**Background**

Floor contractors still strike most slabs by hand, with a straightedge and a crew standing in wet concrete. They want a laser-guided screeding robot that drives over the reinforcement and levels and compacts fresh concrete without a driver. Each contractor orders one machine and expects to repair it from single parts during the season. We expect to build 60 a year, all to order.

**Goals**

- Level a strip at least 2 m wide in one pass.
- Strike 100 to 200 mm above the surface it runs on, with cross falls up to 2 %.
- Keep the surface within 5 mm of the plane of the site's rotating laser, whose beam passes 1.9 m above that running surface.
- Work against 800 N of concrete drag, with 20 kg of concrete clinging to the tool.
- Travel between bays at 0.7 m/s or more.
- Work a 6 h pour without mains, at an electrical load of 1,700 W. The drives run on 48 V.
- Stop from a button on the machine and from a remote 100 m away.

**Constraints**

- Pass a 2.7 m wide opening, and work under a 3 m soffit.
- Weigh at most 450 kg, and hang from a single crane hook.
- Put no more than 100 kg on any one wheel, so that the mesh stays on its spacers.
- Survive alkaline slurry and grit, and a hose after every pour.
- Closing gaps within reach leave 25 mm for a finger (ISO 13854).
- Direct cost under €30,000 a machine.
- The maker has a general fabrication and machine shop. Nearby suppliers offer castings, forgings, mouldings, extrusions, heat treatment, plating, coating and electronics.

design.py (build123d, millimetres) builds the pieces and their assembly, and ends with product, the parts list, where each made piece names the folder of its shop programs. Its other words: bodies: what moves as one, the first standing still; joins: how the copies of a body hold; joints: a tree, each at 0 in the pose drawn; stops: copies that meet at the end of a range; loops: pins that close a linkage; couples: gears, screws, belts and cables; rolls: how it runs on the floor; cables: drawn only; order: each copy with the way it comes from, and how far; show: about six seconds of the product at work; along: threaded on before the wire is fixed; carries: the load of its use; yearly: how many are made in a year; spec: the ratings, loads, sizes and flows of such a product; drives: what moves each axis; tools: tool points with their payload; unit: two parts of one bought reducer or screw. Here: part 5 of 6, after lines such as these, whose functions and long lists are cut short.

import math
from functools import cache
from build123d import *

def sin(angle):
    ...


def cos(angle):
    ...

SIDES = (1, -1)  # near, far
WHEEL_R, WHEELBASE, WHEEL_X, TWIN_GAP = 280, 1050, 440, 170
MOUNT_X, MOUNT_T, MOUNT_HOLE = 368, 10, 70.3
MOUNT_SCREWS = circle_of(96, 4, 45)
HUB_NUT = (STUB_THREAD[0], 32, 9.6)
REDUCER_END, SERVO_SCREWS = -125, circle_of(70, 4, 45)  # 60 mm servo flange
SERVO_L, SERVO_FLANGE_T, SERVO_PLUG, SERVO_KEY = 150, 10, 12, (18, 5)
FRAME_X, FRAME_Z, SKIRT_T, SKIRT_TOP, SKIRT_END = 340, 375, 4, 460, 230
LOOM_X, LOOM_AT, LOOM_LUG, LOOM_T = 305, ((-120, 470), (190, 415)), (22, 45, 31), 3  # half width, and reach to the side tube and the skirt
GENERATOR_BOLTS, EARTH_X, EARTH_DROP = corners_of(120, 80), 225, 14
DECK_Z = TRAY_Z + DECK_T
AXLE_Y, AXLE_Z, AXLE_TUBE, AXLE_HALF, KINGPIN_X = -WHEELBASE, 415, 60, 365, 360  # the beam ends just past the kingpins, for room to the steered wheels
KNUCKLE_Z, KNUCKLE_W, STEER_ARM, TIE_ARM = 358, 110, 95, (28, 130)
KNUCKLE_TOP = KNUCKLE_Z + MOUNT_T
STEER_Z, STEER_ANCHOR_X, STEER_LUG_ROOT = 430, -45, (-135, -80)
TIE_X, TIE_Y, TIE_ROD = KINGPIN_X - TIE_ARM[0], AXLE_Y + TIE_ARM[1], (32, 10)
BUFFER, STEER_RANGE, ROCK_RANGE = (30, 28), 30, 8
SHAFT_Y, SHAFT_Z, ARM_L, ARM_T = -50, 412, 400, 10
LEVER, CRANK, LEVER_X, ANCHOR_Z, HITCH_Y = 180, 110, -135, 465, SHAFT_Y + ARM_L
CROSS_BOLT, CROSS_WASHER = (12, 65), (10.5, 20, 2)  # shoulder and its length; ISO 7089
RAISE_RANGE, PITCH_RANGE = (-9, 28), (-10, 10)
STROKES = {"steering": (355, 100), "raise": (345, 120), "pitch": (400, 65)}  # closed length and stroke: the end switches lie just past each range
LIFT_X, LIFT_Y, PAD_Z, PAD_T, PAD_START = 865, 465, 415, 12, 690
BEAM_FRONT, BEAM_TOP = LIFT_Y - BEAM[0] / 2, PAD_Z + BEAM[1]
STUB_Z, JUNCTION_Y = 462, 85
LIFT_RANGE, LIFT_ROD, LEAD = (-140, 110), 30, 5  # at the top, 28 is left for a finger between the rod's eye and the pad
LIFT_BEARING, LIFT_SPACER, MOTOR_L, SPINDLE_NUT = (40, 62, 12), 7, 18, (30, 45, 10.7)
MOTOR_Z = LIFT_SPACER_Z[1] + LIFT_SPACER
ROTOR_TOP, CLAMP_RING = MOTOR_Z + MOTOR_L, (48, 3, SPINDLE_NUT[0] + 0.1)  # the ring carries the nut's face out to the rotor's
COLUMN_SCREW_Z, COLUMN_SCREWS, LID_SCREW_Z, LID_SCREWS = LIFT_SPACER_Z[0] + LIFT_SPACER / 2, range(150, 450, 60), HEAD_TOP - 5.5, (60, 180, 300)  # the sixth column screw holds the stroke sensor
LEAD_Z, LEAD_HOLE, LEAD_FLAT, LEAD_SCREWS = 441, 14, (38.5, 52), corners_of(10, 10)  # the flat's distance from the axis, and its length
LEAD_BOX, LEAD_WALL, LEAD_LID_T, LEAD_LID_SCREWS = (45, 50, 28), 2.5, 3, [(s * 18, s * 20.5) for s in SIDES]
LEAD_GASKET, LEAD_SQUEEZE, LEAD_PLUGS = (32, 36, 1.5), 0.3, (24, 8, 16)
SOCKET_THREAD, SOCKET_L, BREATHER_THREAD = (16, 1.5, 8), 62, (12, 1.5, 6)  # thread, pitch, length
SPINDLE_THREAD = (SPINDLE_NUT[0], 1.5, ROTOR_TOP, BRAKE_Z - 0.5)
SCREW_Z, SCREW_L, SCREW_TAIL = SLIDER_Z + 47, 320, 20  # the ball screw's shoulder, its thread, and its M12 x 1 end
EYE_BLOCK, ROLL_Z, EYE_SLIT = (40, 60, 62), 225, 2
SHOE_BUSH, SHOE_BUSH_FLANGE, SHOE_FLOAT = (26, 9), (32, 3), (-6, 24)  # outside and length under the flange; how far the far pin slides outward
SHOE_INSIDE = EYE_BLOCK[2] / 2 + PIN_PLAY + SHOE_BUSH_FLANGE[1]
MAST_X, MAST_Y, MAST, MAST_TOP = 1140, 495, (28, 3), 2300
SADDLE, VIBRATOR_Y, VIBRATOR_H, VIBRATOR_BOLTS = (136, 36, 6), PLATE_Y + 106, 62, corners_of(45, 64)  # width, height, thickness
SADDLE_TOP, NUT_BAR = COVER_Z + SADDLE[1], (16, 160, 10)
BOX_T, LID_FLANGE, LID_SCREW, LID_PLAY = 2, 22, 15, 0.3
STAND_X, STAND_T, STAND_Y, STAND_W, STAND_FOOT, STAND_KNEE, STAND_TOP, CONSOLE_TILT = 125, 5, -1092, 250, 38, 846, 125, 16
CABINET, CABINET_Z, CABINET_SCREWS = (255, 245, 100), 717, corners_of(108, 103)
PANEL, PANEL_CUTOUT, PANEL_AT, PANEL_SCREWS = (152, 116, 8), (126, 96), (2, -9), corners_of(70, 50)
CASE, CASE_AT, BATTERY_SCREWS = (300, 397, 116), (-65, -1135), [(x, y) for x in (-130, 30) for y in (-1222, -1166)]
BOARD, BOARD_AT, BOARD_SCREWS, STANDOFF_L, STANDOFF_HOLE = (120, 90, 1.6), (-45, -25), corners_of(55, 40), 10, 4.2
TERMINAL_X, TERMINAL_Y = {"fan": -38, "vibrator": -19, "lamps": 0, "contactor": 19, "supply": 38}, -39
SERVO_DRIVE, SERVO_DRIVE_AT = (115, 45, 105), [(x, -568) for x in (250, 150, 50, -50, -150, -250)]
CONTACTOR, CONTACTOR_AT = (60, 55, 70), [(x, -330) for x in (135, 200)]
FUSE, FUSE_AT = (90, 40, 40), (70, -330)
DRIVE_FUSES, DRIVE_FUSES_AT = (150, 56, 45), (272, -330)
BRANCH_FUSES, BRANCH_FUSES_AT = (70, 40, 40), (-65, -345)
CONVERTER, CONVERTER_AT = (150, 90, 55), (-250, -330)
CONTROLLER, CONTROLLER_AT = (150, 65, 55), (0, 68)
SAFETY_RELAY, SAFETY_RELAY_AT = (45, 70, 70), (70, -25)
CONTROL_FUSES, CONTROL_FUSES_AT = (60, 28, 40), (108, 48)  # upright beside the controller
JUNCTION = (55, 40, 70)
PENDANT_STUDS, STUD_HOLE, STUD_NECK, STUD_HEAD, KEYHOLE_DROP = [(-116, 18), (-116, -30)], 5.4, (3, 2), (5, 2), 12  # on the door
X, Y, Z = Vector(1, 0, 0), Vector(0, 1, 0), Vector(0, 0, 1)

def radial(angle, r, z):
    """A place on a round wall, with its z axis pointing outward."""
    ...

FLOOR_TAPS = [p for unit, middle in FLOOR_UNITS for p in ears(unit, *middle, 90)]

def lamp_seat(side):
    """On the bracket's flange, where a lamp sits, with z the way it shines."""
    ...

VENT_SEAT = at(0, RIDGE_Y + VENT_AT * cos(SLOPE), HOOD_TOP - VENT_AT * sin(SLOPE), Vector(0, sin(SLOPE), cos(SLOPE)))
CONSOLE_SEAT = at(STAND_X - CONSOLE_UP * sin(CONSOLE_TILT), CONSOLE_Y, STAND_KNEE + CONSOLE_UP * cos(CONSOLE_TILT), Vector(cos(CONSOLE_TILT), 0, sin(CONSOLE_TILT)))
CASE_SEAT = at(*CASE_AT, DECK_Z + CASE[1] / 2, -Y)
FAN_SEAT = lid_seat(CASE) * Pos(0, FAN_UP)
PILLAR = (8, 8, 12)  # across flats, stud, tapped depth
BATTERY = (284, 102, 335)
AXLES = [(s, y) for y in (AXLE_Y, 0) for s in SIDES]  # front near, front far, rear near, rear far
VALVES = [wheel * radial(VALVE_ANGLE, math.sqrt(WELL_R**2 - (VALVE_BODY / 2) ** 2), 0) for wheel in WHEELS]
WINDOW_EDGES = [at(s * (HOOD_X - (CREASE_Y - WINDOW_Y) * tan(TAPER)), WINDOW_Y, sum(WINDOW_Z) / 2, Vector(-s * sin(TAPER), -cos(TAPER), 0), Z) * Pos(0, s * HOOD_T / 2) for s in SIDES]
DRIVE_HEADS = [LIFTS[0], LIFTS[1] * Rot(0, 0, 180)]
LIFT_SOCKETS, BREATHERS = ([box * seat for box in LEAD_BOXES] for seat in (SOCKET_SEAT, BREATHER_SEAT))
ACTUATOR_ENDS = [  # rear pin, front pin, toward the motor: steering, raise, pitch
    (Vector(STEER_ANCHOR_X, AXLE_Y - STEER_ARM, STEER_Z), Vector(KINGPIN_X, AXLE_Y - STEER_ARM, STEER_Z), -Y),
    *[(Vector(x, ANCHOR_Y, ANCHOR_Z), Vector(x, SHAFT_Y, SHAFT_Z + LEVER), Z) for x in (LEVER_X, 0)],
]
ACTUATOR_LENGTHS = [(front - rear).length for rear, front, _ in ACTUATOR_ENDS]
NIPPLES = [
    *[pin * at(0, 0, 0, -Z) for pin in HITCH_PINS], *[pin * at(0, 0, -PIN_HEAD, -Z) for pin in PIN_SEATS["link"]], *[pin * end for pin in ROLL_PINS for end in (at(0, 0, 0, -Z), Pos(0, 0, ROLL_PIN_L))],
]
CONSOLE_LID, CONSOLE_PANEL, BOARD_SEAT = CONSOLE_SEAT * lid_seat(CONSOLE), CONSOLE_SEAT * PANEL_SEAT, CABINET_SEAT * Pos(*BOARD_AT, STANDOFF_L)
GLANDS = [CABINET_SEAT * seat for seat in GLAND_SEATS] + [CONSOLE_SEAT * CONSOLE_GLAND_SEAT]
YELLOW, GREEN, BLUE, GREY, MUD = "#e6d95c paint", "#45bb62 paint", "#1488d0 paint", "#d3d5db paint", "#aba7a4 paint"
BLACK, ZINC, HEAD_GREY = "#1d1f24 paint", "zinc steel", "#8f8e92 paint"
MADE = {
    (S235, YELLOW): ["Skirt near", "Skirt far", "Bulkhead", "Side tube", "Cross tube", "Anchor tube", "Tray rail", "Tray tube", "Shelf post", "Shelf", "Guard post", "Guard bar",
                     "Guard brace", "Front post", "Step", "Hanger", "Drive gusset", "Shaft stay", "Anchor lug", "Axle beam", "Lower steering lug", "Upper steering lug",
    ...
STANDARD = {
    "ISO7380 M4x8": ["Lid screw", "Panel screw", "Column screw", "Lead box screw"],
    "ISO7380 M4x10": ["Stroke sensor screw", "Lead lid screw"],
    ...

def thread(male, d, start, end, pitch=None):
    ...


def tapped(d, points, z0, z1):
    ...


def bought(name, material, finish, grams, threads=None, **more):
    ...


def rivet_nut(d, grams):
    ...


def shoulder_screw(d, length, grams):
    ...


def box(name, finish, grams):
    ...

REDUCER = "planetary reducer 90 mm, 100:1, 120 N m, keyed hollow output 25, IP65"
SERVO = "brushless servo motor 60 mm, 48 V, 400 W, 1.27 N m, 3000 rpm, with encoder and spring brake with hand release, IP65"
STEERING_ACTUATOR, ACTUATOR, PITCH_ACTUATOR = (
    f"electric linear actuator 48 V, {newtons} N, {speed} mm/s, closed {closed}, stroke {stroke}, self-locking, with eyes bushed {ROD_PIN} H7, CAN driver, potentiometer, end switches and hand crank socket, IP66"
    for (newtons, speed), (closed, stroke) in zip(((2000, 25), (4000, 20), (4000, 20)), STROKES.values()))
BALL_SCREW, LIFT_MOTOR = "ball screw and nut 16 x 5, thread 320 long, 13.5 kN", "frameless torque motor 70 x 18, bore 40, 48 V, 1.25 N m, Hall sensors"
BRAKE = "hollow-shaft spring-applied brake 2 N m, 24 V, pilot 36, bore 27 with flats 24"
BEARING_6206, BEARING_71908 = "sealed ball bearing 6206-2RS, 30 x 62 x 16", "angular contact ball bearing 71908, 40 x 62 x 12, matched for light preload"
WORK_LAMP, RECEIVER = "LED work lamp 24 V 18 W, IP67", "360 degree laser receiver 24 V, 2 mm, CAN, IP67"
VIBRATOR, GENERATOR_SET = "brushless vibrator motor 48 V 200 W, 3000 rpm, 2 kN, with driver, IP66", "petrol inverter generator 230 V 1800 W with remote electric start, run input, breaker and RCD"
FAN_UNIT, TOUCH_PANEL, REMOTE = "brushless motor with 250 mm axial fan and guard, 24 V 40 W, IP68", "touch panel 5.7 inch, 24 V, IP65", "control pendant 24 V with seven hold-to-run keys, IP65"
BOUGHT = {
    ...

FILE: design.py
    "Hood pad": bought("self-adhesive rubber washer 7 x 20 x 3, bevelled, 80 Shore A", "rubber EPDM", "black rubber", 1),
    "Cabinet gasket": bought("self-adhesive closed-cell foam sealing strip 6 x 3, 1000 long", "foam", "black foam", 3),
    "Console gasket": bought("self-adhesive closed-cell foam sealing strip 6 x 3, 680 long", "foam", "black foam", 2),
    "Frame rivet nut": rivet_nut(6, 3.4),
    "Beam rivet nut": rivet_nut(5, 1.6),
    "Hub nut": bought("self-locking slotted nut GUK M20 x 1", "steel", ZINC, 30, [thread(False, 20, (0, 0, 0), (0, 0, HUB_NUT[2]), 1)]),
    "Spindle nut": bought("self-locking slotted nut GUK M30 x 1.5", "steel", ZINC, 65, [thread(False, SPINDLE_NUT[0], (0, 0, 0), (0, 0, SPINDLE_NUT[2]), SPINDLE_THREAD[1])]),
    "Door pillar": bought("hexagon standoff M5 x 100, male and female", "steel", ZINC, 43, [thread(True, 5, (0, 0, 0), (0, 0, -PILLAR[1])), *tapped(5, [(0, 0)], CABINET[2], CABINET[2] - PILLAR[2])]),
    "Keyhole stud": bought("self-clinching keyhole stud, head 5, neck 3, for a 5.4 hole", "stainless steel", "steel", 0.8),
    "Button nut": bought("thin panel nut M12x0.75, hexagon 14, 2 thick, brass", "brass", "nickel", 1, [thread(False, 12, (0, 0, 0), (0, 0, 2), 0.75)]),
    "Earth terminal": bought("tinned cable lug for 6 mm2, hole 6.4", "copper", "tin", 2),
    "Cross bolt": shoulder_screw(*CROSS_BOLT, 82),
    "Key": bought("parallel key DIN 6885 A 8 x 7 x 40", "steel", "steel", 17),
    "Wheel bearing outer": bought(BEARING_6206, "bearing steel", "steel", 135),
    "Wheel bearing inner": bought(BEARING_6206, "bearing steel", "steel", 65),
    "Lift bearing outer": bought(BEARING_71908, "bearing steel", "steel", 70),
    "Lift bearing inner": bought(BEARING_71908, "bearing steel", "steel", 42),
    "Wheel seal": bought("double-lip shaft seal 40 x 62 x 7", "rubber NBR", "black rubber", 20),
    "Rod wiper": bought("rod wiper seal 30 x 38 x 6", "rubber NBR", "black rubber", 4),
    "Rim": bought("tubeless steel motorcycle rim 2.50 x 16, valve hole 8.3", "mild steel", MUD, 2000),
    "Tyre": bought("knobbly tubeless tyre 3.00-16", "rubber", "#9f9c99 rubber", 3100),
    "Tyre valve": bought("angled clamp-in tyre valve 8.3 with seal", "brass", "nickel", 25, [thread(True, 8, (0, 0, 0), (0, 0, 9), 1)]),
    "Valve nut": bought("flat nut M8 x 1 of a tyre valve", "brass", "nickel", 2, [thread(False, 8, (0, 0, 0), (0, 0, 4), 1)]),
    "Reducer case": bought(REDUCER, "steel", "steel", 2400, tapped(8, MOUNT_SCREWS, -MOUNT_T, -MOUNT_T - 15) + tapped(5, SERVO_SCREWS, REDUCER_END, REDUCER_END + 13)),
    "Reducer output": bought(REDUCER, "steel", "steel", 950),
    "Reducer input": bought(REDUCER, "steel", "steel", 200),
    "Servo stator": bought(SERVO, "aluminium, steel and copper", "black paint", 1400),
    "Servo rotor": bought(SERVO, "steel and magnets", "steel", 400),
    "Steering actuator case": bought(STEERING_ACTUATOR, "aluminium and steel", "#3a3c40 paint", 2300),
    "Steering actuator rod": bought(STEERING_ACTUATOR, "stainless steel", "chrome", 600),
    "Actuator case": bought(ACTUATOR, "aluminium and steel", "#3a3c40 paint", 2300),
    "Actuator rod": bought(ACTUATOR, "stainless steel", "chrome", 600),
    "Pitch actuator case": bought(PITCH_ACTUATOR, "aluminium and steel", "#3a3c40 paint", 2300),
    "Pitch actuator rod": bought(PITCH_ACTUATOR, "stainless steel", "chrome", 600),
    "Ball screw": bought(BALL_SCREW, "bearing steel", "bright steel", 500, [thread(True, 12, (0, 0, SCREW_Z - SCREW_TAIL), (0, 0, SCREW_Z), 1)]),
    "Ball nut": bought(BALL_SCREW, "bearing steel", "grey steel", 220),
    "Lift stator": bought(LIFT_MOTOR, "silicon steel and copper", "copper", 275),
    "Lift rotor": bought(LIFT_MOTOR, "steel and magnets", "nickel", 110),
    "Brake field": bought(BRAKE, "steel and copper", ZINC, 250),

    "Brake disc": bought(BRAKE, "steel", "steel", 70),
    "Stroke sensor": bought("absolute magnetic stroke sensor 24 V, range 260, 0.05 mm, SSI and two limit outputs, IP67", "aluminium and electronics", YELLOW, 190),
    "Lift socket": bought("straight hybrid socket M17, 4 x 20 A 630 V and 8 x 3.6 A, with plug, thread M16 x 1.5 with seal, IP67", "brass", "nickel", 90,
                          [thread(True, SOCKET_THREAD[0], (0, 0, 0), (0, 0, -SOCKET_THREAD[2]), SOCKET_THREAD[1])]),
    "Socket nut": bought("gland lock nut M16 x 1.5", "brass", "nickel", 2.8, [thread(False, SOCKET_THREAD[0], (0, 0, 0), (0, 0, 3), SOCKET_THREAD[1])]),
    "Breather": bought("membrane breather M12 x 1.5 with seal, 4 l/min, IP68", "PA6", "light grey plastic", 3, [thread(True, BREATHER_THREAD[0], (0, 0, 0), (0, 0, -BREATHER_THREAD[2]), BREATHER_THREAD[1])]),
    "Breather nut": bought("gland lock nut M12 x 1.5", "brass", "nickel", 2, [thread(False, BREATHER_THREAD[0], (0, 0, 0), (0, 0, 2.8), BREATHER_THREAD[1])]),
    "Lead box": bought("die-cast terminal box 45 x 50 x 28, IP66, drilled by its maker", "aluminium", "#d9d9e2 paint", 52, tapped(4, LEAD_LID_SCREWS, LEAD_BOX[2], LEAD_BOX[2] - 10)),
    "Lead box lid": bought("lid with seal for a die-cast terminal box 45 x 50", "aluminium", "#d9d9e2 paint", 18),
    "Lead plugs": bought("three keyed plugs in a self-adhesive holder: 3 x 20 A for the motor, 5-way for its Hall sensors, 2-way for the brake", "PA6 and copper", "white plastic", 6),
    "Top plug": bought("ribbed sealing plug for tube 30 x 2", "rubber", "light grey rubber", 4),
    "Mast plug": bought("ribbed sealing plug for tube 28 x 3", "rubber", "light grey rubber", 4),
    "Beam plug": bought("ribbed sealing plug for tube 120 x 60 x 4", "rubber", "light grey rubber", 45),
    "Wash plug": bought("blind rubber grommet for a 56 mm hole, 1.5 mm panel", "rubber EPDM", "#9f9c99 rubber", 9, flexible=True),
    "Lamp": bought(WORK_LAMP, "aluminium", BLACK, 260, [thread(True, 6, (0, 0, 0), (0, 0, -14))]),
    "Lamp glass": bought(WORK_LAMP, "PC", "#aeb4bf plastic", 14),
    "Receiver": bought(RECEIVER, "aluminium and electronics", "#ececf0 paint", 1200, [thread(False, 8, (0, 40, 16), (0, MAST[0] / 2, 16))]),
    "Receiver window": bought(RECEIVER, "PC", "#a51f3c plastic", 400),
    "Receiver knob": bought("knurled clamping screw M8 x 35", "steel and PA6", "black plastic", 30, [thread(True, 8, (0, 0, 0), (0, 0, -35))]),
    "Vibrator": bought(VIBRATOR, "aluminium, steel and copper", "#e07a58 paint", 2900),
    "Vibrator rotor": bought(VIBRATOR, "steel", "steel", 1700),
    "Generator": bought(GENERATOR_SET, "steel, aluminium and PP", "#a3242f plastic", 18500, tapped(8, GENERATOR_BOLTS, 0, 16)),
    "Generator panel": bought(GENERATOR_SET, "PP", "#34363c plastic", 400),
    "Battery": bought("sealed lithium battery pack 48 V 60 Ah with management board, thermistor, sealed plugs and 150 A fuse, IP67", "lithium cells in a steel case", BLACK, 18300,
                      tapped(6, BATTERY_SCREWS, 0, 12)),
    "Isolator": bought("lockable battery isolator switch 48 V 200 A with booted studs, IP67", "PA6 and copper", "black plastic", 260),
    "Fan shroud": bought(FAN_UNIT, "PA6-GF30", "black plastic", 900),
    "Fan wheel": bought(FAN_UNIT, "PA6-GF30", "black plastic", 200),
    "Servo drive": box("servo drive 48 V, 15 A, 30 A peak, CAN, with brake output, two-channel safe torque off and limit inputs, IP65", "#2b2d33 paint", 520),
    "Contactor": box("sealed main contactor 48 V 200 A with precharge and mirror contact, coil 24 V", "black plastic", 430),
    "Fuse holder": box("sealed fuse holder 58 V with fuses of 125 A, 40 A and 15 A and a negative bar", "black plastic", 180),
    "Drive fuses": box("sealed fuse block 58 V with two 200 A bus bars, six fuses of 25 A and one of 40 A", "black plastic", 420),
    "Branch fuses": box("sealed fuse block 58 V with four blade fuses of 10 A, a negative bar and a CAN tap", "black plastic", 120),
    "Converter": box("DC converter 48 V to 24 V 15 A, IP67", "aluminium", 1100),
    "Charger": box("battery charger 230 V to 48 V, 1350 W at constant power, 28 A at most, IP66", "aluminium", 3900),
    "Controller": box("programmable controller 24 V with two CAN ports and laser levelling", "dark grey plastic", 450),
    "Safety relay": box("two-channel safety relay 24 V with two stop inputs and contactor feedback", "yellow plastic", 180),
    "Control fuses": box("fuse block 32 V with three blade fuses of 3 A, a 30 A feed stud and a negative bar", "black plastic", 80),
    "Radio": box("safety radio remote 24 V, 200 m: receiver with two-channel stop output, IP67, sold with its transmitter with emergency stop", "#d9d9e2 plastic", 320),
    "Inclinometer": box("two-axis inclinometer 24 V, CAN, IP67", "#d9d9e2 paint", 160),
    "Junction box": box("junction box with plugs, IP67", "#c9cacf paint", 180),
    "Touch panel": bought(TOUCH_PANEL, "ABS and electronics", "#a9adb8 plastic", 380, tapped(4, PANEL_SCREWS, 0, 7)),
    "Touch screen": bought(TOUCH_PANEL, "glass", "#f2f7f4 plastic", 30),
    "Pendant": bought(REMOTE, "ABS and electronics", "#e4e5ec plastic", 240),
    "Pendant key": bought(REMOTE, "silicone", "black rubber", 0.3),
    "Pendant magnet": bought("disc magnet 20 x 5, N42", "neodymium", "nickel", 12),
    "Push button": bought("panel push button 12 mm, 24 V, IP67", "brass", "black", 7, [thread(True, 12, (0, 0, 0), (0, 0, -16), 0.75)]),
    "Stop button": bought("emergency stop button head 22 mm, 40 mm mushroom, twist release", "PA6", "#e0655c plastic", 35, [thread(True, 22, (0, 0, 0), (0, 0, -22), 1)]),
    "Stop contacts": bought("contact block 2 NC, 24 V, IP65, with M12 plug and mounting nut M22", "PA6", "black plastic", 45, [thread(False, 22, (0, 0, 0), (0, 0, -22), 1)]),
    "Gland": bought("cable gland M20 x 1.5, IP68", "brass", "nickel", 35, [thread(True, 20, (0, 0, 0), (0, 0, -10), 1.5)]),
    "Gland nut": bought("gland lock nut M20 x 1.5", "brass", "nickel", 12, [thread(False, 20, (0, 0, 0), (0, 0, 6), 1.5)]),
}

PIECES = {name: {"folder": name.lower().replace(" ", "_"), "material": material, "finish": finish} for (material, finish), names in MADE.items() for name in names}
PIECES |= {name: {"bought": size} for size, names in STANDARD.items() for name in names} | BOUGHT
PIECES["Carrier beam"]["inside"] = "blackened steel"  # mill scale, where the powder doesn't reach


def n(name, *numbers):
    return [f"{name}-{k}" for k in numbers or (1,)]


def upto(name, count):
    return n(name, *range(1, count + 1))


def of(k, *names):
    """The copies that belong to the k-th of several like units; (name, count) where a unit has more than one."""
    counted = [(name, 1) if isinstance(name, str) else name for name in names]
    return [f"{name}-{(k - 1) * count + j + 1}" for name, count in counted for j in range(count)]


def joined(how, base, others):
    return [[base, other, how] for other in others]


def paired(how, these, those):
    return [[a, b, how] for a, b in zip(these, those)]


STATIONS, ENDS, RODS = ("front near", "front far", "rear near", "rear far"), ("near", "far"), ("steering", "raise", "pitch")
BLOCKS = ("back block", "front block")
WHEEL = ("Rim", "Tyre", "Tyre valve", "Valve nut", "Wheel cover", "Wash plug")
ROD_UNITS = [of(1, f"{name} case", f"{name} rod") for name in ("Steering actuator", "Actuator", "Pitch actuator")]


def wheel_bolts(k):
    return of((k - 1) % 2 + 1, (("Front wheel bolt", 8), ("Rear wheel bolt", 8), ("Twin bolt", 4))[(k - 1) // 2])


def drive_case(k):
    return of(k, "Bearing housing", ("Housing screw", 4), ("Wheel bearing outer", 2), "Wheel seal", "Reducer case", "Servo stator", ("Servo screw", 4))


def wheel_parts(k):
    parts = of(k, "Stub shaft", ("Wheel bearing inner", 2), "Bearing spacer", "Shaft circlip", ("Key", 2), "Hub", "Hub washer", "Hub nut", "Hub collar", "Hub cap", ("Cap screw", 4), "Reducer output", "Wheel disc", *WHEEL) + wheel_bolts(k)
    return parts + (of(k - 2, "Drum ring", "Drum tube", "Drum end", "Twin disc") + of(k + 2, *WHEEL) + wheel_bolts(k + 2) if k > 2 else [])


def column_parts(k):
    return of(k, "Column foot", ("Foot screw", 4), "Column tube", "Guide bush", "Rod wiper", "Drive housing", ("Column seal", 2), ("Column screw", 5), ("Lift bearing outer", 2), "Lift stator", "Brake field",
              "Stroke sensor", ("Stroke sensor screw", 2), "Column lid", ("Column lid screw", 3), "Lamp bracket", ("Lamp bracket screw", 2), ("Brake screw", 3), "Top tube", "Top plug", ("Lamp", 2), ("Lamp glass", 2), ("Lamp nut", 2),
              "Lead gasket", "Lead box", ("Lead box screw", 4), "Lead plugs", "Lead box lid", ("Lead lid screw", 2), "Lift socket", "Socket nut", "Breather", "Breather nut")


BODIES = {
    "frame": n("Bulkhead"),
    "axle": of(1, "Axle beam", ("Boss", 3), ("Flanged bush", 6), "Lower steering lug", "Upper steering lug", "Actuator pin", "Small circlip"),
    "near knuckle": of(1, "Knuckle plate", "Steering plate", "Kingpin", "Pivot circlip", "Tie pin", "Steering stud") + n("Small circlip", 6, 8) + drive_case(1),
    "far knuckle": of(2, "Knuckle plate", "Steering plate", "Kingpin", "Pivot circlip", "Tie pin") + n("Small circlip", 7) + drive_case(2),
    "tie rod": of(1, "Tie rod", ("Tie bush", 2)),
    **{f"{name} actuator": unit[:1] for name, unit in zip(RODS, ROD_UNITS)},
    **{f"{name} rod": unit[1:] for name, unit in zip(RODS, ROD_UNITS)},
    **{f"{name} wheel": wheel_parts(k) for k, name in enumerate(STATIONS, 1)},
    **{f"{name} rotor": of(k, "Servo rotor", "Reducer input") for k, name in enumerate(STATIONS, 1)},
    "arms": of(1, "Lift shaft", ("Shaft shim", 4), ("Arm hub", 2), ("Lift arm", 2), ("Arm bush", 2), "Lever hub", ("Lever plate", 2), ("Cross bolt", 4), ("Cross washer", 4), ("Cross nut", 4)) + of(3, "Actuator pin", "Small circlip"),
    "rocker": n("Shaft bush", 5, 6) + of(1, "Rocker boss", ("Rocker plate", 2), "Link pin", "Link circlip") + of(5, "Actuator pin", "Small circlip") + n("Grease nipple", 3),
    "link": of(1, "Pitch link", ("Link bush", 2)),
    "carrier": of(1, "Carrier beam", ("Carrier pad", 2), ("Upright", 2), ("Upright cap", 2), ("Upright stub", 2), ("Pitch horn", 2), ("Junction box", 3), ("Carrier screw", 4), ("Beam rivet nut", 2), ("Sensor screw", 2),
                  ("Hitch sleeve", 2), ("Hitch shim", 2), ("Hitch pin", 2), ("Keeper", 2)) + of(2, "Link pin", "Link circlip") + n("Grease nipple", 1, 2, 4) + column_parts(1) + column_parts(2),
    **{f"{end} spindle": of(k, "Spindle", ("Lift bearing inner", 2), ("Spindle spacer", 2), "Clamp ring", "Spindle nut", "Ball nut", ("Nut screw", 4), "Lift rotor", "Brake disc") for k, end in enumerate(ENDS, 1)},
    **{f"{end} push rod": of(k, "Push rod", "Slider", "Slider pin", "Slider magnet", "Ball screw", "Rod eye", "Eye bolt", "Eye nut", "Roll pin") + of(k + 2, "Keeper", ("Grease nipple", 2)) for k, end in enumerate(ENDS, 1)},
    **{name: n("Slide block", k) for k, name in enumerate(BLOCKS, 1)},
    "screed": of(1, "Screed beam", ("Blade sleeve", 10), ("Beam sleeve", 16), ("Beam plug", 2), "Blade", "Back blade", ("Blade bolt", 10), ("Blade nut", 10), "Fixed shoe", ("Shoe bush", 2), "Floating shoe", ("End plate", 2), ("Mount bracket", 2),
                 ("Beam washer", 16), ("Beam bolt", 12), ("Bracket bolt", 4), ("Bracket washer", 4), ("Beam nut", 16),
                 ("Mast post", 2), ("Mast clamp", 4), ("Clamp screw", 8), ("Pinch screw", 4), ("Mast", 2), ("Mast plug", 2), ("Receiver", 2), ("Receiver window", 2), ("Receiver knob", 2),
                 ("Rubber mount", 4), ("Mount shim", 4), ("Mount bolt", 4), "Vibrating plate", ("Plate web", 4), "Plate cover", ("Plate rib", 2), ("Plate bridge", 2), "Saddle", "Vibrator", ("Vibrator bolt", 4), ("Nut bar", 2))
    + n("Inclinometer") + of(2, ("Beam rivet nut", 2), ("Sensor screw", 2)),
    "eccentric": n("Vibrator rotor"),
    "fan wheel": n("Fan wheel"),
}

FLOOR_NUTS, CHARGER_NUTS = upto("Unit clinch nut", len(FLOOR_TAPS)), n("Unit clinch nut", len(FLOOR_TAPS) + 1, len(FLOOR_TAPS) + 2)

# Welds are MIG fillets; the hood's corner seams and the aluminium are TIG welded. Bosses and hubs are bored in line after welding.
# Glue between metals is a retaining compound. Screws without a lock nut go in with thread locker, which also seals their holes.
JOINS = [
    *joined("weld", "Bulkhead-1", of(1, "Skirt near", "Skirt far", ("Side tube", 2), ("Tray rail", 2))),
    *joined("weld", "Cross tube-1", of(1, ("Side tube", 2), ("Drive plate", 2), ("Drive gusset", 2), ("Shaft stay", 2))),
    *joined("weld", "Anchor tube-1", of(1, ("Side tube", 2), ("Anchor lug", 4))),
    *[j for k, skirt in ((1, "Skirt near-1"), (2, "Skirt far-1")) for j in joined("weld", skirt, of(k, "Side tube", "Tray rail", "Short boss"))],
    *[j for k, posts in ((1, (2, 3)), (2, (1, 4))) for j in joined("weld", f"Tray rail-{k}", upto("Tray tube", 3) + n("Shelf post", *posts) + of(k, "Guard post", "Guard brace"))],
    *[j for k in (1, 2) for j in joined("weld", f"Guard bar-{k}", of(k, "Guard post", "Guard brace"))],
    *joined("weld", "Shelf-1", upto("Shelf post", 4)),
    *joined("weld", "Tray tube-1", of(1, "Front post", "Step")),
    *paired("weld", n("Tray tube", 2, 3), upto("Hanger", 2)),
    *paired("weld", upto("Side tube", 2) + of(1, "Skirt near", "Skirt far"), upto("Tube lug", 2) + upto("Skirt lug", 2)),
    *paired("weld", upto("Drive plate", 2), upto("Drive gusset", 2)),
    *paired("weld", upto("Tray rail", 2), upto("Sling lug", 2)), *joined("weld", "Cross tube-1", n("Sling lug", 3, 4)),
    *paired("weld", upto("Side tube", 2), upto("Bail leg", 2)), *joined("weld", "Bail block-1", upto("Bail leg", 2)),
    *joined("weld", "Stop post-1", of(1, "Shelf", "Stop plate")),
    *paired("weld", upto("Shaft stay", 2), n("Short boss", 3, 4)),
    *joined("weld", "Axle beam-1", of(1, ("Boss", 3), "Lower steering lug", "Upper steering lug")),
    *joined("weld", "Steering plate-1", of(1, "Knuckle plate", "Kingpin", "Steering stud")),
    *joined("weld", "Steering plate-2", of(2, "Knuckle plate", "Kingpin")),
    *paired("weld", upto("Rim", 6), upto("Wheel disc", 4) + upto("Twin disc", 2)),
    *paired("weld", upto("Rim", 6), upto("Wheel cover", 6)),
    *[j for k in (1, 2) for j in joined("weld", f"Drum tube-{k}", of(k, "Drum ring", "Drum end"))],
    *paired("weld", upto("Arm hub", 2), upto("Lift arm", 2)),
    *joined("weld", "Lever hub-1", upto("Lever plate", 2)),
    *joined("weld", "Rocker boss-1", upto("Rocker plate", 2)),
    *joined("weld", "Carrier beam-1", of(1, ("Carrier pad", 2), ("Upright stub", 2), ("Pitch horn", 2))),
    *[j for k in (1, 2) for j in joined("weld", f"Upright-{k}", of(k, "Upright stub", "Upright cap", "Hitch sleeve"))],
    *paired("weld", upto("End plate", 2), upto("Mast post", 2)),
    *joined("weld", "Vibrating plate-1", of(1, ("Plate web", 4), "Plate cover", ("Plate rib", 2), ("Plate bridge", 2), "Saddle")),
    *joined("weld", "Plate cover-1", of(1, ("Plate web", 4), ("Plate rib", 2), ("Plate bridge", 2), "Saddle")),
    *joined("weld", "Hood top-1", of(1, "Hood side near", "Hood side far")),
    *[j for k, end in enumerate(ENDS, 1) for j in joined("weld", f"Hood side {end}-1", of(k, ("Hood rest", 2)))],
    *[j for k, end in enumerate(ENDS, 1) for j in joined("glue", f"Hood side {end}-1", of(k, ("Hood pad", 3), "Window trim"))],
    *[j for k in range(1, 4) for j in joined("press", f"Boss-{k}", of(k, ("Flanged bush", 2)))],
    *paired("press", upto("Short boss", 4), upto("Shaft bush", 4)),
    *joined("press", "Rocker boss-1", n("Shaft bush", 5, 6)),
    *joined("press", "Tie rod-1", upto("Tie bush", 2)),
    *joined("press", "Pitch link-1", upto("Link bush", 2)),
    *paired("press", upto("Lift arm", 2), upto("Arm bush", 2)),
    *joined("press", "Fixed shoe-1", upto("Shoe bush", 2)),
    *paired("press", upto("Hitch sleeve", 2) + upto("Rod eye", 2), upto("Keeper", 4)),
    *paired("glue", upto("Lead box", 2), upto("Lead plugs", 2)),
    *paired("press", upto("Bearing housing", 4), upto("Wheel seal", 4)),
    *[j for k in range(1, 5) for j in joined("glue", f"Bearing housing-{k}", of(k, ("Wheel bearing outer", 2)))],  # they slide in and find their own places
    *[j for k in range(1, 5) for j in joined("press", f"Stub shaft-{k}", of(k, ("Wheel bearing inner", 2)))],
    *paired("press", upto("Rim", 6), upto("Tyre", 6)),  # air pressure holds the beads on their seats
    *[j for k in (1, 2) for j in joined("press", f"Column foot-{k}", of(k, "Guide bush", "Rod wiper"))],
    *[j for k in (1, 2) for j in joined("press", f"Drive housing-{k}", of(k, ("Lift bearing outer", 2)))],
    *paired("glue", upto("Spindle", 2) + upto("Slider", 2), upto("Lift rotor", 2) + upto("Slider magnet", 2)),
    *paired("press", upto("Push rod", 2), upto("Slider pin", 2)),
    *paired("glue", upto("Column foot", 2), upto("Column tube", 2)),
    *paired("glue", upto("Drive housing", 2), upto("Lift stator", 2)),
    *joined("glue", "Screed beam-1", of(1, ("Blade sleeve", 10), ("Beam sleeve", 16))),
    *paired("glue", upto("Column lid", 2), upto("Top tube", 2)),
    *paired("press", upto("Top tube", 2) + upto("Mast", 2), upto("Top plug", 2) + upto("Mast plug", 2)),
    *joined("press", "Screed beam-1", upto("Beam plug", 2)),
    *[j for k in (1, 2) for j in joined("clamp", f"Mast-{k}", of(k, ("Mast clamp", 2)))],
    *joined("press", "Cabinet-1", upto("Standoff", 4)),
    *joined("press", "Cabinet door-1", upto("Keyhole stud", 2)),
    *[j for k, name in enumerate(("Console", "Battery case"), 1) for j in joined("press", f"{name}-1", of(k, ("Lid clinch nut", 4)))],
    *[j for k, name in enumerate(("Skirt near", "Skirt far", "Deck"), 1) for j in joined("press", f"{name}-1", of(k, ("Frame clinch nut", 3)))],
    *joined("press", "Floor pan-1", FLOOR_NUTS), *joined("press", "Deck-1", CHARGER_NUTS),
    *[j for k in (1, 2) for j in joined("crimp", f"Side tube-{k}", of(k, ("Frame rivet nut", 3)))],
    *[j for k in (1, 2) for j in joined("crimp", f"Tray rail-{k}", n("Frame rivet nut", 5 + 2 * k, 6 + 2 * k, 10 + k))],
    *joined("crimp", "Carrier beam-1", upto("Beam rivet nut", 2)), *joined("crimp", "Screed beam-1", n("Beam rivet nut", 3, 4)),
    *paired("glue", of(1, "Cabinet door", "Console lid", "Bulkhead"), of(1, "Cabinet gasket", "Console gasket", "Edge trim")),
    ["Touch panel-1", "Touch screen-1", "glue"],
    ["Pendant-1", "Pendant magnet-1", "glue"],
    ["Cabinet door-1", "Pendant magnet-1", "magnet"],
]


def hinge(name, on, moves, point, axis, limits=None):
    return {"name": name, "type": "hinge", "on": on, "moves": moves, "at": list(point), "axis": list(axis), **({"range": list(limits)} if limits else {})}


def slide(name, on, moves, point, axis, limits):
    return {**hinge(name, on, moves, point, axis, limits), "type": "slide"}


def loop(first, second, point, axis, **more):
    return {"between": [first, second], "at": list(point), "axis": list(axis), **more}


CARRIED_BY, ANCHORED_TO, PUSHES, PIN_AXES = ("near knuckle", "far knuckle", "frame", "frame"), ("axle", "frame", "frame"), ("near knuckle", "arms", "rocker"), (Z, X, X)
SHAFT_AT = (0, SHAFT_Y, SHAFT_Z)

# Wheels, motors, vibrator and fan turn all round; the other hinges without a range take their travel from the loop that they lie in.
JOINTS = [
    hinge("axle rock", "frame", "axle", (0, AXLE_Y, AXLE_Z), Y, (-ROCK_RANGE, ROCK_RANGE)),
    hinge("steering", "axle", "near knuckle", (KINGPIN_X, AXLE_Y, AXLE_Z), Z, (-STEER_RANGE, STEER_RANGE)),
    hinge("far kingpin", "axle", "far knuckle", (-KINGPIN_X, AXLE_Y, AXLE_Z), Z),
    hinge("tie rod end", "near knuckle", "tie rod", (TIE_X, TIE_Y, KNUCKLE_TOP), Z),
    *[hinge(f"{name} wheel", on, f"{name} wheel", (s * WHEEL_X, y, WHEEL_R), X) for name, on, (s, y) in zip(STATIONS, CARRIED_BY, AXLES)],
    *[hinge(f"{name} motor", on, f"{name} rotor", (s * (MOUNT_X + REDUCER_END), y, WHEEL_R), X) for name, on, (s, y) in zip(STATIONS, CARRIED_BY, AXLES)],
    hinge("head raise", "frame", "arms", SHAFT_AT, X, RAISE_RANGE),
    hinge("head pitch", "frame", "rocker", SHAFT_AT, X, PITCH_RANGE),
    hinge("hitch", "arms", "carrier", (0, HITCH_Y, SHAFT_Z), X),
    hinge("link end", "rocker", "link", (0, SHAFT_Y, SHAFT_Z - CRANK), X),
    *[hinge(f"{name} anchor", on, f"{name} actuator", ends[0], axis) for name, on, ends, axis in zip(RODS, ANCHORED_TO, ACTUATOR_ENDS, PIN_AXES)],
    *[slide(f"{name} stroke", f"{name} actuator", f"{name} rod", rear, (front - rear).normalized(), (STROKES[name][0] - length, sum(STROKES[name]) - length))
      for name, (rear, front, _), length in zip(RODS, ACTUATOR_ENDS, ACTUATOR_LENGTHS)],
    *[slide(f"{end} lift", "carrier", f"{end} push rod", (s * LIFT_X, LIFT_Y, PAD_Z), Z, LIFT_RANGE) for end, s in zip(ENDS, SIDES)],
    *[hinge(f"{end} lift motor", "carrier", f"{end} spindle", (s * LIFT_X, LIFT_Y, PAD_Z + MOTOR_Z), Z) for end, s in zip(ENDS, SIDES)],
    hinge("cross slope", "near push rod", "screed", (LIFT_X, LIFT_Y, ROLL_Z), Y),
    *[slide(f"{name} float", "screed", name, (-LIFT_X, LIFT_Y + s * SHOE_INSIDE, ROLL_Z), -X, SHOE_FLOAT) for name, s in zip(BLOCKS, SIDES)],
    hinge("vibrator", "screed", "eccentric", (0, VIBRATOR_Y, SADDLE_TOP + VIBRATOR_H), X),
    hinge("fan", "frame", "fan wheel", (CASE_SEAT * FAN_SEAT).position, Y),
]

LOOPS = [
    loop("tie rod", "far knuckle", (-TIE_X, TIE_Y, KNUCKLE_TOP), Z),
    loop("link", "carrier", (0, HITCH_Y, SHAFT_Z - CRANK), X),
    *[loop(f"{name} rod", body, ends[1], axis) for name, body, ends, axis in zip(RODS, PUSHES, ACTUATOR_ENDS, PIN_AXES)],
    *[loop(name, "far push rod", (-LIFT_X, LIFT_Y + s * SHOE_INSIDE, ROLL_Z), Y) for name, s in zip(BLOCKS, SIDES)],
]

# Wheels: 1.27 N m x 100 x 0.9; the drives limit the peak to the reducers' 240 N m. Lifts: 1.25 N m x 2 pi x 0.9 / 5 mm.
# Steering 2000 N, raise and pitch 4000 N, on the shortest (rated) and longest (peak) arm of their levers.
# The three actuators have no brake but hold by their self-locking screws
DRIVES = [
    *[{"joint": f"{name} wheel", "by": of(k, "Servo stator", "Servo rotor"), "rated": 114, "peak": 240, "speed": 180, "brake": True} for k, name in enumerate(STATIONS, 1)],
    {"joint": "steering", "by": ROD_UNITS[0], "rated": 160, "peak": 190, "speed": 15, "brake": True},
    {"joint": "head raise", "by": ROD_UNITS[1], "rated": 640, "peak": 700, "speed": 6.5, "brake": True},
    {"joint": "head pitch", "by": ROD_UNITS[2], "rated": 640, "peak": 700, "speed": 6.5, "brake": True},
    *[{"joint": f"{end} lift", "by": of(k, "Lift stator", "Lift rotor"), "rated": 1400, "peak": 3900, "speed": 50, "brake": True} for k, end in enumerate(ENDS, 1)],
    {"joint": "vibrator", "by": of(1, "Vibrator", "Vibrator rotor"), "rated": 0.6, "peak": 1.8, "speed": 18000},
    {"joint": "fan", "by": of(1, "Fan shroud", "Fan wheel"), "rated": 0.1, "peak": 0.2, "speed": 14400},
]


def put(copies, way=None, travel=100):
    return {"put": copies if isinstance(copies, list) else [copies], **({"from": list(way), "travel": travel} if way else {})}


def singly(copies, ways, travel=100):
    return [put(copy, way, travel) for copy, way in zip(copies, ways)]


def group(name, *steps):
    return {"group": name, "steps": list(steps)}


def up_of(place):
    return Plane(place).z_dir


OUT = (X, -X)
SWING_IN = 20  # the steering actuator passes the guard at this angle

FRAME_STEPS = [
    put("Cross tube-1"), put(upto("Drive plate", 2), -Z, 200), put(upto("Drive gusset", 2), Y, 250), put(upto("Side tube", 2), Z), put("Anchor tube-1", Z), put(upto("Anchor lug", 4), Z),
    put(upto("Shaft stay", 2), Z, 150), *singly(n("Short boss", 3, 4), OUT, 50), put("Bulkhead-1", -Y), put(upto("Tray rail", 2), Z), put(upto("Tray tube", 3), Z), put(upto("Hanger", 2), -Z),
    put(upto("Guard post", 2), -Z), put(upto("Guard brace", 2), -Z), put(upto("Guard bar", 2), -Z), put("Front post-1", -Z), put("Step-1", -Y), put(upto("Sling lug", 4), -Z),
    group("bail", put("Bail block-1"), *singly(upto("Bail leg", 2), OUT)), put("@bail", Z, 150), put("Lifting eye-1", Z, 40),
    put("Skirt near-1", Z, 400), put("Skirt far-1", Z, 400), *singly(upto("Short boss", 2), OUT), put(upto("Shelf post", 4), Z), put("Shelf-1", Z), put(of(1, ("Tube lug", 2), ("Skirt lug", 2)), Z),
    put("Stop post-1", Y, 50), put("Stop plate-1", Z),
    put(of(1, ("Frame clinch nut", 3)), -X, 20), put(of(2, ("Frame clinch nut", 3)), X, 20), put(upto("Frame rivet nut", 6) + n("Frame rivet nut", 11, 12), -Z, 20), put(n("Frame rivet nut", 7, 8, 9, 10), Z, 20),
    put(upto("Bulkhead grommet", 3) + n("Grommet", 3, 4, 5, 6), Y, 20), put("Edge trim-1", Z, 20),
]

AXLE_STEPS = [
    group("axle", put("Axle beam-1"), put(upto("Boss", 2), Z), put("Boss-3", Y), put("Lower steering lug-1", -Y), put("Upper steering lug-1", Z),
          *singly(upto("Flanged bush", 6), (Z, -Z, Z, -Z, Y, -Y), 40)),
    put("@axle", -X, 800), put("Axle pin-1", -Y, 130), put("Pivot circlip-3", Y, 20), put(upto("Axle buffer", 2), -Z, 14),
    {**put(ROD_UNITS[0], (-cos(SWING_IN), -sin(SWING_IN), 0), 750), "turn": {"at": [250, AXLE_Y - STEER_ARM, STEER_Z], "axis": list(Z), "angle": SWING_IN}},
    put("Actuator pin-1", Z, 55), put("Small circlip-1", -Z, 20),
    group("near knuckle", put("Steering plate-1"), put(of(1, "Kingpin", "Steering stud"), Z), put("Knuckle plate-1", -Z)),
    group("far knuckle", put("Steering plate-2"), put("Kingpin-2", Z), put("Knuckle plate-2", -Z)),
    put("@near knuckle", -Z, 150), put("@far knuckle", -Z, 150), put(upto("Pivot circlip", 2), Z, 20), put("Small circlip-8", Z, 20),
    group("tie rod", put("Tie rod-1"), put(upto("Tie bush", 2), Z, 20)),
    put("@tie rod", Y, 60), put(upto("Tie pin", 2), Z, 40), put(n("Small circlip", 6, 7), -Z, 20),
]


def drive_steps(k):
    out, name = OUT[(k - 1) % 2], f"hub {k}"
    inner, outer = (of(2 * k - 1 + j, "Wheel bearing outer", "Wheel bearing inner") for j in (0, 1))
    return [
        group(name, put(f"Stub shaft-{k}"), put(outer, -out, 140), put(f"Bearing spacer-{k}", -out, 140), put(f"Bearing housing-{k}", -out, 150), put(inner, -out, 80), put(f"Shaft circlip-{k}", -out, 60),
              put(f"Wheel seal-{k}", out, 80), put(of(k, ("Key", 2)), Z, 80)),
        group(f"gear motor {k}", put(of(k, "Reducer case", "Reducer output", "Reducer input")), put(of(k, "Servo stator", "Servo rotor"), -out, 50), put(of(k, ("Servo screw", 4)), -out, 180)),
        put("@" + name, out, 100), {"put": [f"@gear motor {k}"], "path": [list(-out * 48), [0, 0, -160]]}, put(of(k, ("Housing screw", 4)), out, 100),
        put(f"Hub-{k}", out), put(f"Hub washer-{k}", out), put(f"Hub nut-{k}", out), put(f"Hub collar-{k}", out), put(f"Hub cap-{k}", out), put(of(k, ("Cap screw", 4)), out),
    ]


LINKAGE_STEPS = [
    *singly(upto("Shaft bush", 4), (X, -X, -X, X), 40),
    group("rocker", put("Rocker boss-1"), *singly(upto("Rocker plate", 2), OUT), *singly(n("Shaft bush", 5, 6), OUT, 40)),
    group("lever", put("Lever hub-1"), *singly(upto("Lever plate", 2), OUT)),
    put("@rocker", Y, 200), put(n("Shaft shim", 3, 4), Y), put("@lever", Z), put("Lift shaft-1", X, 850), *singly(upto("Shaft shim", 2), OUT),
    *[step for k in (1, 2) for step in (group(f"arm {k}", put(f"Lift arm-{k}"), put(f"Arm hub-{k}", OUT[k - 1]), put(f"Arm bush-{k}", OUT[k - 1])), put(f"@arm {k}", OUT[k - 1]))],
    put(upto("Cross bolt", 4), Y), put(upto("Cross washer", 4), -Y, 20), put(upto("Cross nut", 4), -Y, 20),
    group("link", put("Pitch link-1"), put(upto("Link bush", 2), X, 50)),
    put("@link", Y), put("Link pin-1", X, 60), put("Link circlip-1", -X, 20),
    *[{"put": ROD_UNITS[k], "path": [[0, 0, 50], [LEVER_X / 2 - ACTUATOR_ENDS[k][0].X, 0, 0], [0, 700, 0]]} for k in (2, 1)],  # in under the bail, between lever and rocker
    put(n("Actuator pin", 2, 3), -X, 60), put(n("Actuator pin", 4, 5), X, 60), put(n("Small circlip", 2, 3), X, 20), put(n("Small circlip", 4, 5), -X, 20),
    group("carrier", put("Carrier beam-1"), put(upto("Carrier pad", 2), -Z), put(upto("Pitch horn", 2), -Y), put(upto("Upright stub", 2), -Y), put(upto("Upright", 2), -Y),
          put(upto("Upright cap", 2), Z), *singly(upto("Hitch sleeve", 2), OUT), put(upto("Beam rivet nut", 2), Z, 20), put(upto("Junction box", 3), Z), put(of(1, ("Carrier screw", 4), ("Sensor screw", 2)), Z)),
    put("@carrier", Y, 150), put(upto("Hitch shim", 2), -Z, 60), *singly(upto("Hitch pin", 2), OUT, 120), put(upto("Keeper", 2), -Y, 50), put("Link pin-2", X, 60), put("Link circlip-2", -X, 20),
    *singly(upto("Grease nipple", 4), [up_of(seat) for seat in NIPPLES], 20),
]


def lift_steps(k):
    lower, upper = (of(2 * k - 1 + j, "Lift bearing outer", "Lift bearing inner") for j in (0, 1))
    lamps = [of(2 * k - 1 + j, "Lamp", "Lamp glass") for j in (0, 1)]
    shines, out, breathes = [up_of(lamp_seat(s)) for s in SIDES], OUT[k - 1], up_of(BREATHERS[k - 1])
    return [
        group(f"column {k}", put(f"Column foot-{k}"), put(f"Column tube-{k}", Z), put(f"Guide bush-{k}", -Z), put(f"Rod wiper-{k}", -Z), put(f"Stroke sensor-{k}", Y, 30), put(f"Stroke sensor screw-{2 * k - 1}", Y, 30)),
        put(f"@column {k}", Z), put(of(k, ("Foot screw", 4)), Z),
        group(f"lid {k}", put(f"Column lid-{k}"), put(f"Column seal-{2 * k}", -Z, 20), put(of(k, "Brake field", "Brake disc"), -Z, 30), put(of(k, ("Brake screw", 3)), -Z), put(f"Top tube-{k}", Z), put(f"Lamp bracket-{k}", Z, 320),
              put(of(k, ("Lamp bracket screw", 2)), Z), put(f"Top plug-{k}", Z), *singly(lamps, shines, 30), *singly(of(k, ("Lamp nut", 2)), [-way for way in shines], 20)),
        group(f"lead box {k}", put(f"Lead box-{k}"), put(f"Lift socket-{k}", -Z, 30), put(f"Socket nut-{k}", Z, 8), put(f"Breather-{k}", breathes, 20), put(f"Breather nut-{k}", -breathes, 8), put(f"Lead plugs-{k}", out, 40)),
        group(f"lift {k}", put(f"Drive housing-{k}"), put(f"Column seal-{2 * k - 1}", -Z, 20), put(lower, -Z), put(f"Spindle-{k}", -Z, 130), put(f"Spindle spacer-{2 * k - 1}", Z), put(upper, Z), put(f"Spindle spacer-{2 * k}", Z),
              put(of(k, "Lift stator", "Lift rotor"), Z), put(f"Clamp ring-{k}", Z), put(f"Spindle nut-{k}", Z), put(of(k, "Ball screw", "Ball nut"), -Z, 200), put(of(k, ("Nut screw", 4)), -Z, 30),
              group(f"slider {k}", put(f"Slider-{k}"), put(f"Slider magnet-{k}", Y, 20)), put(f"@slider {k}", -Z), put(f"Push rod-{k}", -Z), put(f"Slider pin-{k}", X, 80),
              put(f"@lid {k}", Z), *singly(of(k, ("Column lid screw", 3)), [up_of(DRIVE_HEADS[k - 1] * radial(a, 1, 0)) for a in LID_SCREWS], 30),
              put(f"Lead gasket-{k}", out, 30), put(f"@lead box {k}", out, 50), put(of(k, ("Lead box screw", 4)), out, 50), put(f"Lead box lid-{k}", out, 30), put(of(k, ("Lead lid screw", 2)), out, 30)),
        put(f"@lift {k}", Z, 600), *singly(of(k, ("Column screw", 5)), [up_of(radial(a, 1, 0)) for a in COLUMN_SCREWS], 30), put(f"Stroke sensor screw-{2 * k}", Y, 30),
        put(f"Rod eye-{k}", -Z, 40), put(f"Eye bolt-{k}", X, 70), put(f"Eye nut-{k}", -X, 20),
    ]


SCREED_STEPS = [
    *[group(f"end {k}", put(f"End plate-{k}"), put(f"Mast post-{k}", Z), put(of(k, ("Mast clamp", 2)), Y), put(of(k, ("Clamp screw", 4)), -Y)) for k in (1, 2)],
    *[group(f"bracket {k}", put(f"Mount bracket-{k}"), put(of(k, ("Rubber mount", 2)), Z), put(of(k, ("Mount shim", 2)), Z)) for k in (1, 2)],
    group("plate", put("Vibrating plate-1"), put(upto("Plate web", 4), Z, 200), put("Plate cover-1", Z, 200), put(of(1, ("Plate rib", 2), ("Plate bridge", 2), "Saddle"), Z, 200),
          put(of(1, "Vibrator", "Vibrator rotor"), Z, 200), put(upto("Nut bar", 2), Y, 220), put(upto("Vibrator bolt", 4), Z), put("@bracket 1", Y, 400), put("@bracket 2", Y, 400), put(upto("Mount bolt", 4), Z)),
    group("fixed shoe", put("Fixed shoe-1"), *singly(upto("Shoe bush", 2), (-Y, Y), 20)),
    group("screed", put("Screed beam-1"), put(upto("Blade sleeve", 10), -Y, 140), put(upto("Beam sleeve", 16), Z), *singly(upto("Beam plug", 2), OUT, 30),
          put(n("Beam rivet nut", 3, 4), Z, 20), put("Inclinometer-1", Z), put(n("Sensor screw", 3, 4), Z), put("Blade-1", -Y), put("Back blade-1", Y), put(upto("Blade bolt", 10), -Y, 160), put(upto("Blade nut", 10), Y),
          put("@fixed shoe", Z), put("Floating shoe-1", Z), *singly(upto("Slide block", 2), (-Y, Y), 20), put("@end 1", Z), put("@end 2", Z), put("@plate", Z, 120),
          put(upto("Beam washer", 16), -Z), put(of(1, ("Beam bolt", 12), ("Bracket bolt", 4)), -Z, 120), put(upto("Bracket washer", 4), Z), put(upto("Beam nut", 16), Z)),
    put("@screed", -Z, 100), put(upto("Roll pin", 2), -Y, 120), put(n("Keeper", 3, 4), X, 50), put(n("Grease nipple", 5, 7), -Y, 20), put(n("Grease nipple", 6, 8), Y, 20),
    put(upto("Mast", 2), Z, 250), put(upto("Pinch screw", 4), X, 60),
    *[put(of(k, "Receiver", "Receiver window"), Z, 620) for k in (1, 2)], put(upto("Receiver knob", 2), Y, 50), put(upto("Mast plug", 2), Z),
]

FACING = up_of(CONSOLE_SEAT)


def lid_nuts(k, across):
    return [put(of(2 * k - 1, ("Lid clinch nut", 2)), -across, 20), put(of(2 * k, ("Lid clinch nut", 2)), across, 20)]


ELECTRIC_STEPS = [
    group("floor", put("Floor pan-1"), put(FLOOR_NUTS, -Z, 20), put(upto("Grommet", 2), Z, 20),
          put(of(1, ("Servo drive", 6), ("Contactor", 2), "Fuse holder", "Drive fuses", "Branch fuses", "Converter"), Z), put(upto("Unit screw", len(FLOOR_TAPS)), Z, 130)),
    put("@floor", -Z, 150), put(upto("Floor screw", 6), -Z),
    put(of(1, "Generator", "Generator panel"), Z), put(upto("Generator bolt", 4), -Z, 40), put("Earth stud-1", Y, 20), put("Earth terminal-1", -Y, 20), put("Earth nut-1", -Y, 20),
    put("Stop button-1", Z), put("Stop contacts-1", -Z),
    group("deck", put("Deck-1"), put(CHARGER_NUTS + of(3, ("Frame clinch nut", 3)), -Z, 20), put("Battery case-1", Z), *lid_nuts(2, X),
          put("Isolator-1", -X, 60), put(n("Case screw", 7, 8), -X, 30), {"put": n("Case nut", 7, 8), "path": [[50, 0, 0], [0, -150, 0]]}, put("Case grommet-1", Y, 20), put("Battery-1", -Y, 200), put(upto("Battery bolt", 4), -Z, 30)),
    put("@deck", Z), put(upto("Deck screw", 4), Z), put("Charger-1", Z), put(n("Unit screw", len(FLOOR_TAPS) + 1, len(FLOOR_TAPS) + 2), Z, 320),
    group("console lid", put("Console lid-1"), put(of(1, "Touch panel", "Touch screen"), FACING), put(upto("Panel screw", 4), -FACING), put(upto("Push button", 2), FACING),
          put(upto("Button nut", 2), -FACING, 30), put("Console gasket-1", -FACING, 50)),
    put("Stand-1", Z), put(upto("Stand screw", 3), Z, 40),
    group("cabinet", put("Cabinet-1"), put(upto("Standoff", 4), -X), put(upto("Gland", 8), -Z), put(upto("Gland nut", 8), Z, 20)),
    put("@cabinet", X, 150), put(upto("Door pillar", 4), X, 130), put(of(1, "Controller", "Safety relay", "Control fuses", "Interface board"), X, 130), put(of(1, ("Cabinet screw", 6), ("Board screw", 4)), X, 130),
    group("door", put("Cabinet door-1"), put(upto("Keyhole stud", 2), X, 20), put("Cabinet gasket-1", -X, 30)), put("@door", X), put(upto("Box screw", 4), X, 30),
    group("console", put("Console-1"), *lid_nuts(1, Y), put("Gland-9", Y), put("Gland nut-9", -Y, 20), put("Push button-3", -Y), put("Button nut-3", Y, 30)),
    put("@console", FACING, 150), put(n("Box screw", 5, 6, 7, 8), FACING, 150), put("@console lid", FACING), put(n("Lid screw", 1, 2), Y, 30), put(n("Lid screw", 3, 4), -Y, 30),
    put("Radio-1", Z, 150), put(n("Case screw", 5, 6), Z, 120), {"put": n("Case nut", 5, 6), "path": [[0, 0, -20], [0, -150, 0]]},
    group("battery cover", put("Battery cover-1"), put(of(1, "Fan shroud", "Fan wheel"), -Y), put(upto("Case screw", 4), -Y), put(upto("Case nut", 4), Y, 30)),
    {"put": ["@battery cover"], "path": [[0, -8, 0], [0, 0, 420]]}, put(n("Lid screw", 5, 6), X, 25), put(n("Lid screw", 7, 8), -X, 30),
    group("pendant", put(of(1, "Pendant", ("Pendant key", 7))), put("Pendant magnet-1", -X, 20)), {"put": ["@pendant"], "path": [[0, 0, KEYHOLE_DROP], [100, 0, 0]]},
]

HOOD_STEPS = [
    group("hood", put("Hood top-1"), put("Hood side near-1", X), put("Hood side far-1", -X), put(n("Hood rest", 1, 2), -X, 30), put(n("Hood rest", 3, 4), X, 30),
          put("Vent-1", up_of(VENT_SEAT)), put(upto("Vent screw", 4), up_of(VENT_SEAT)),
          put(upto("Vent nut", 4), -up_of(VENT_SEAT), 30), put(of(1, ("Hood pad", 3)), -X, 30), put(of(2, ("Hood pad", 3)), X, 30), *singly(upto("Window trim", 2), [up_of(edge) for edge in WINDOW_EDGES], 30)),
    put("@hood", Z, 650), put(upto("Hood screw", 3), X), put(n("Hood screw", 4, 5, 6), -X),
]


def wheel_steps(k):
    out, disc = OUT[(k - 1) % 2], f"Wheel disc-{k}" if k < 5 else f"Twin disc-{k - 4}"
    outward = up_of(VALVES[k - 1])
    valve = [{"put": [f"Tyre valve-{k}"], "path": [list(outward * -120), list(out * -100)]}, put(f"Valve nut-{k}", outward, 30)]
    steps = [group(f"wheel {k}", put(f"Rim-{k}"), put(disc, out), put(f"Wheel cover-{k}", -out), *valve, put(f"Tyre-{k}", out, 120), put(f"Wash plug-{k}", -out, 20)), put(f"@wheel {k}", out, 200)]
    if k in (3, 4):
        steps += [group(f"drum {k}", put(f"Drum tube-{k - 2}"), put(f"Drum ring-{k - 2}", -out), put(f"Drum end-{k - 2}", out)), put(f"@drum {k}", out)]
    return steps + [put(wheel_bolts(k), out, 200)]


ORDER = [
    *FRAME_STEPS, *AXLE_STEPS, *[step for k in range(1, 5) for step in drive_steps(k)], *LINKAGE_STEPS, *lift_steps(1), *lift_steps(2),
    *SCREED_STEPS, *ELECTRIC_STEPS, *[step for k in range(1, 7) for step in wheel_steps(k)], *HOOD_STEPS,
]

def cable(d, leaves, *route, arrives, finish="black rubber"):
    """A cable through the points of the route; a body's name stands before the points that it carries, and a point may end in its heading."""
    points, headings, body = [], {}, "frame"
    for item in route:
        if isinstance(item, str):
            body = item
        else:
            x, y, z, *heading = item
            headings |= {len(points): way for way in heading}
            points.append((body, Vector(x, y, z)))
    legs = [(b - a).normalized() for (_, a), (_, b) in zip(points, points[1:])]
    ways = [leaves, *[headings.get(k, (a + b).normalized()) for k, (a, b) in enumerate(zip(legs, legs[1:]), 1)], arrives]
    return {"d": d, "finish": finish, "through": [[body, [round(v, 1) for v in point], [round(v, 3) for v in way]] for (body, point), way in zip(points, ways)]}


def loom(s, rise):
    """The way through both lugs of one side."""
    return [(s * LOOM_X, y + step, z + rise) for y, z in LOOM_AT for step in (-20, 20)]


def sided(s, *points):
    return [(s * x, y, z) for x, y, z in points]


def spot(place, x=0, y=0, z=0):
    return (place * Pos(x, y, z)).position


def gland(k, way=1, aside=0):
    """The way out (1) or in (-1) through the k-th gland."""
    return [(*spot(GLANDS[k], y=aside, z=z), up_of(GLANDS[k]) * way) for z in (-12, 24)][::way]


def motor_lead(head, y, finish):
    """From the winding, out through the housing's side to its plug in the lead box."""
    way = [(30, ROTOR_TOP + 5), (36, LEAD_Z - 2), (46, LEAD_Z - 1), (54, PLUGS_Z - 6), (54, PLUGS_Z)]
    return cable(1.8, Z, "carrier", *[spot(head, x, y, z) for x, z in way], arrives=Z, finish=finish)


def drive_feed(k):
    """From its fuse to the k-th servo drive; the six lie side by side."""
    x, lane, start = SERVO_DRIVE_AT[k][0], -568 + 10 * k, DRIVE_FUSES_AT[0] + 24 - 9.6 * k
    rise = [(start, -392, DRIVE_FUSES_TOP), (start, -392, FEED_Z - 35, Z), (start, -427, FEED_Z, -Y)]
    across = [(start, lane + 35, FEED_Z, -Y), (start - 35, lane, FEED_Z, -X), (x + 35, lane, FEED_Z, -X)] if k else [(start, lane + 45, FEED_Z, -Y)]
    return cable(9, Z, *rise, *across, (x + 10 * (k == 0), lane, DRIVE_TOP), arrives=-Z)


DRIVE_TOP, PLUG_X = FRAME_Z + SERVO_DRIVE[2], MOUNT_X + REDUCER_END - SERVO_L - SERVO_PLUG
FUSE_TOP, DRIVE_FUSES_TOP, BRANCH_TOP, CONTACTOR_TOP, CONVERTER_TOP = (FRAME_Z + unit[2] for unit in (FUSE, DRIVE_FUSES, BRANCH_FUSES, CONTACTOR, CONVERTER))
FEED_Z = DRIVE_TOP + 45
BATTERY_TOP = DECK_Z + BOX_T + BATTERY[2]
COLUMN_BOX_Y, COLUMN_BOX_TOP, MIDDLE_BOX_PORT = LIFT_Y + JUNCTION_Y, PAD_Z + JUNCTION[2], BEAM_TOP + 45
RELAY_FOOT = CABINET_Z + SAFETY_RELAY_AT[1] - SAFETY_RELAY[1] / 2
CONTROLLER_FOOT = CABINET_Z + CONTROLLER_AT[1] - CONTROLLER[1] / 2
CONTROL_FUSES_FOOT, CONTROL_FUSES_SIDE = CABINET_Z + CONTROL_FUSES_AT[1] - CONTROL_FUSES[0] / 2, STAND_Y + CONTROL_FUSES_AT[0] - CONTROL_FUSES[1] / 2
PLUGS_Z = LEAD_Z + LEAD_BOX[1] / 2 - LEAD_WALL - LEAD_PLUGS[1]
RED = "red rubber"
MAINS = [(-65, -1138, 898), (-64, -1040, 895), (-50, -972, 800), (-50, -970, 610), (-45, -915, 552), (30, -660, 550), (68, -480, 548), (70, -385, 490), (70, -365, FUSE_TOP)]  # battery case to fuse holder
POLES = ((-2, RED), (2, "black rubber"))
TERMINAL = {name: spot(BOARD_SEAT, x, TERMINAL_Y - 4, BOARD[2] + 4) for name, x in TERMINAL_X.items()}
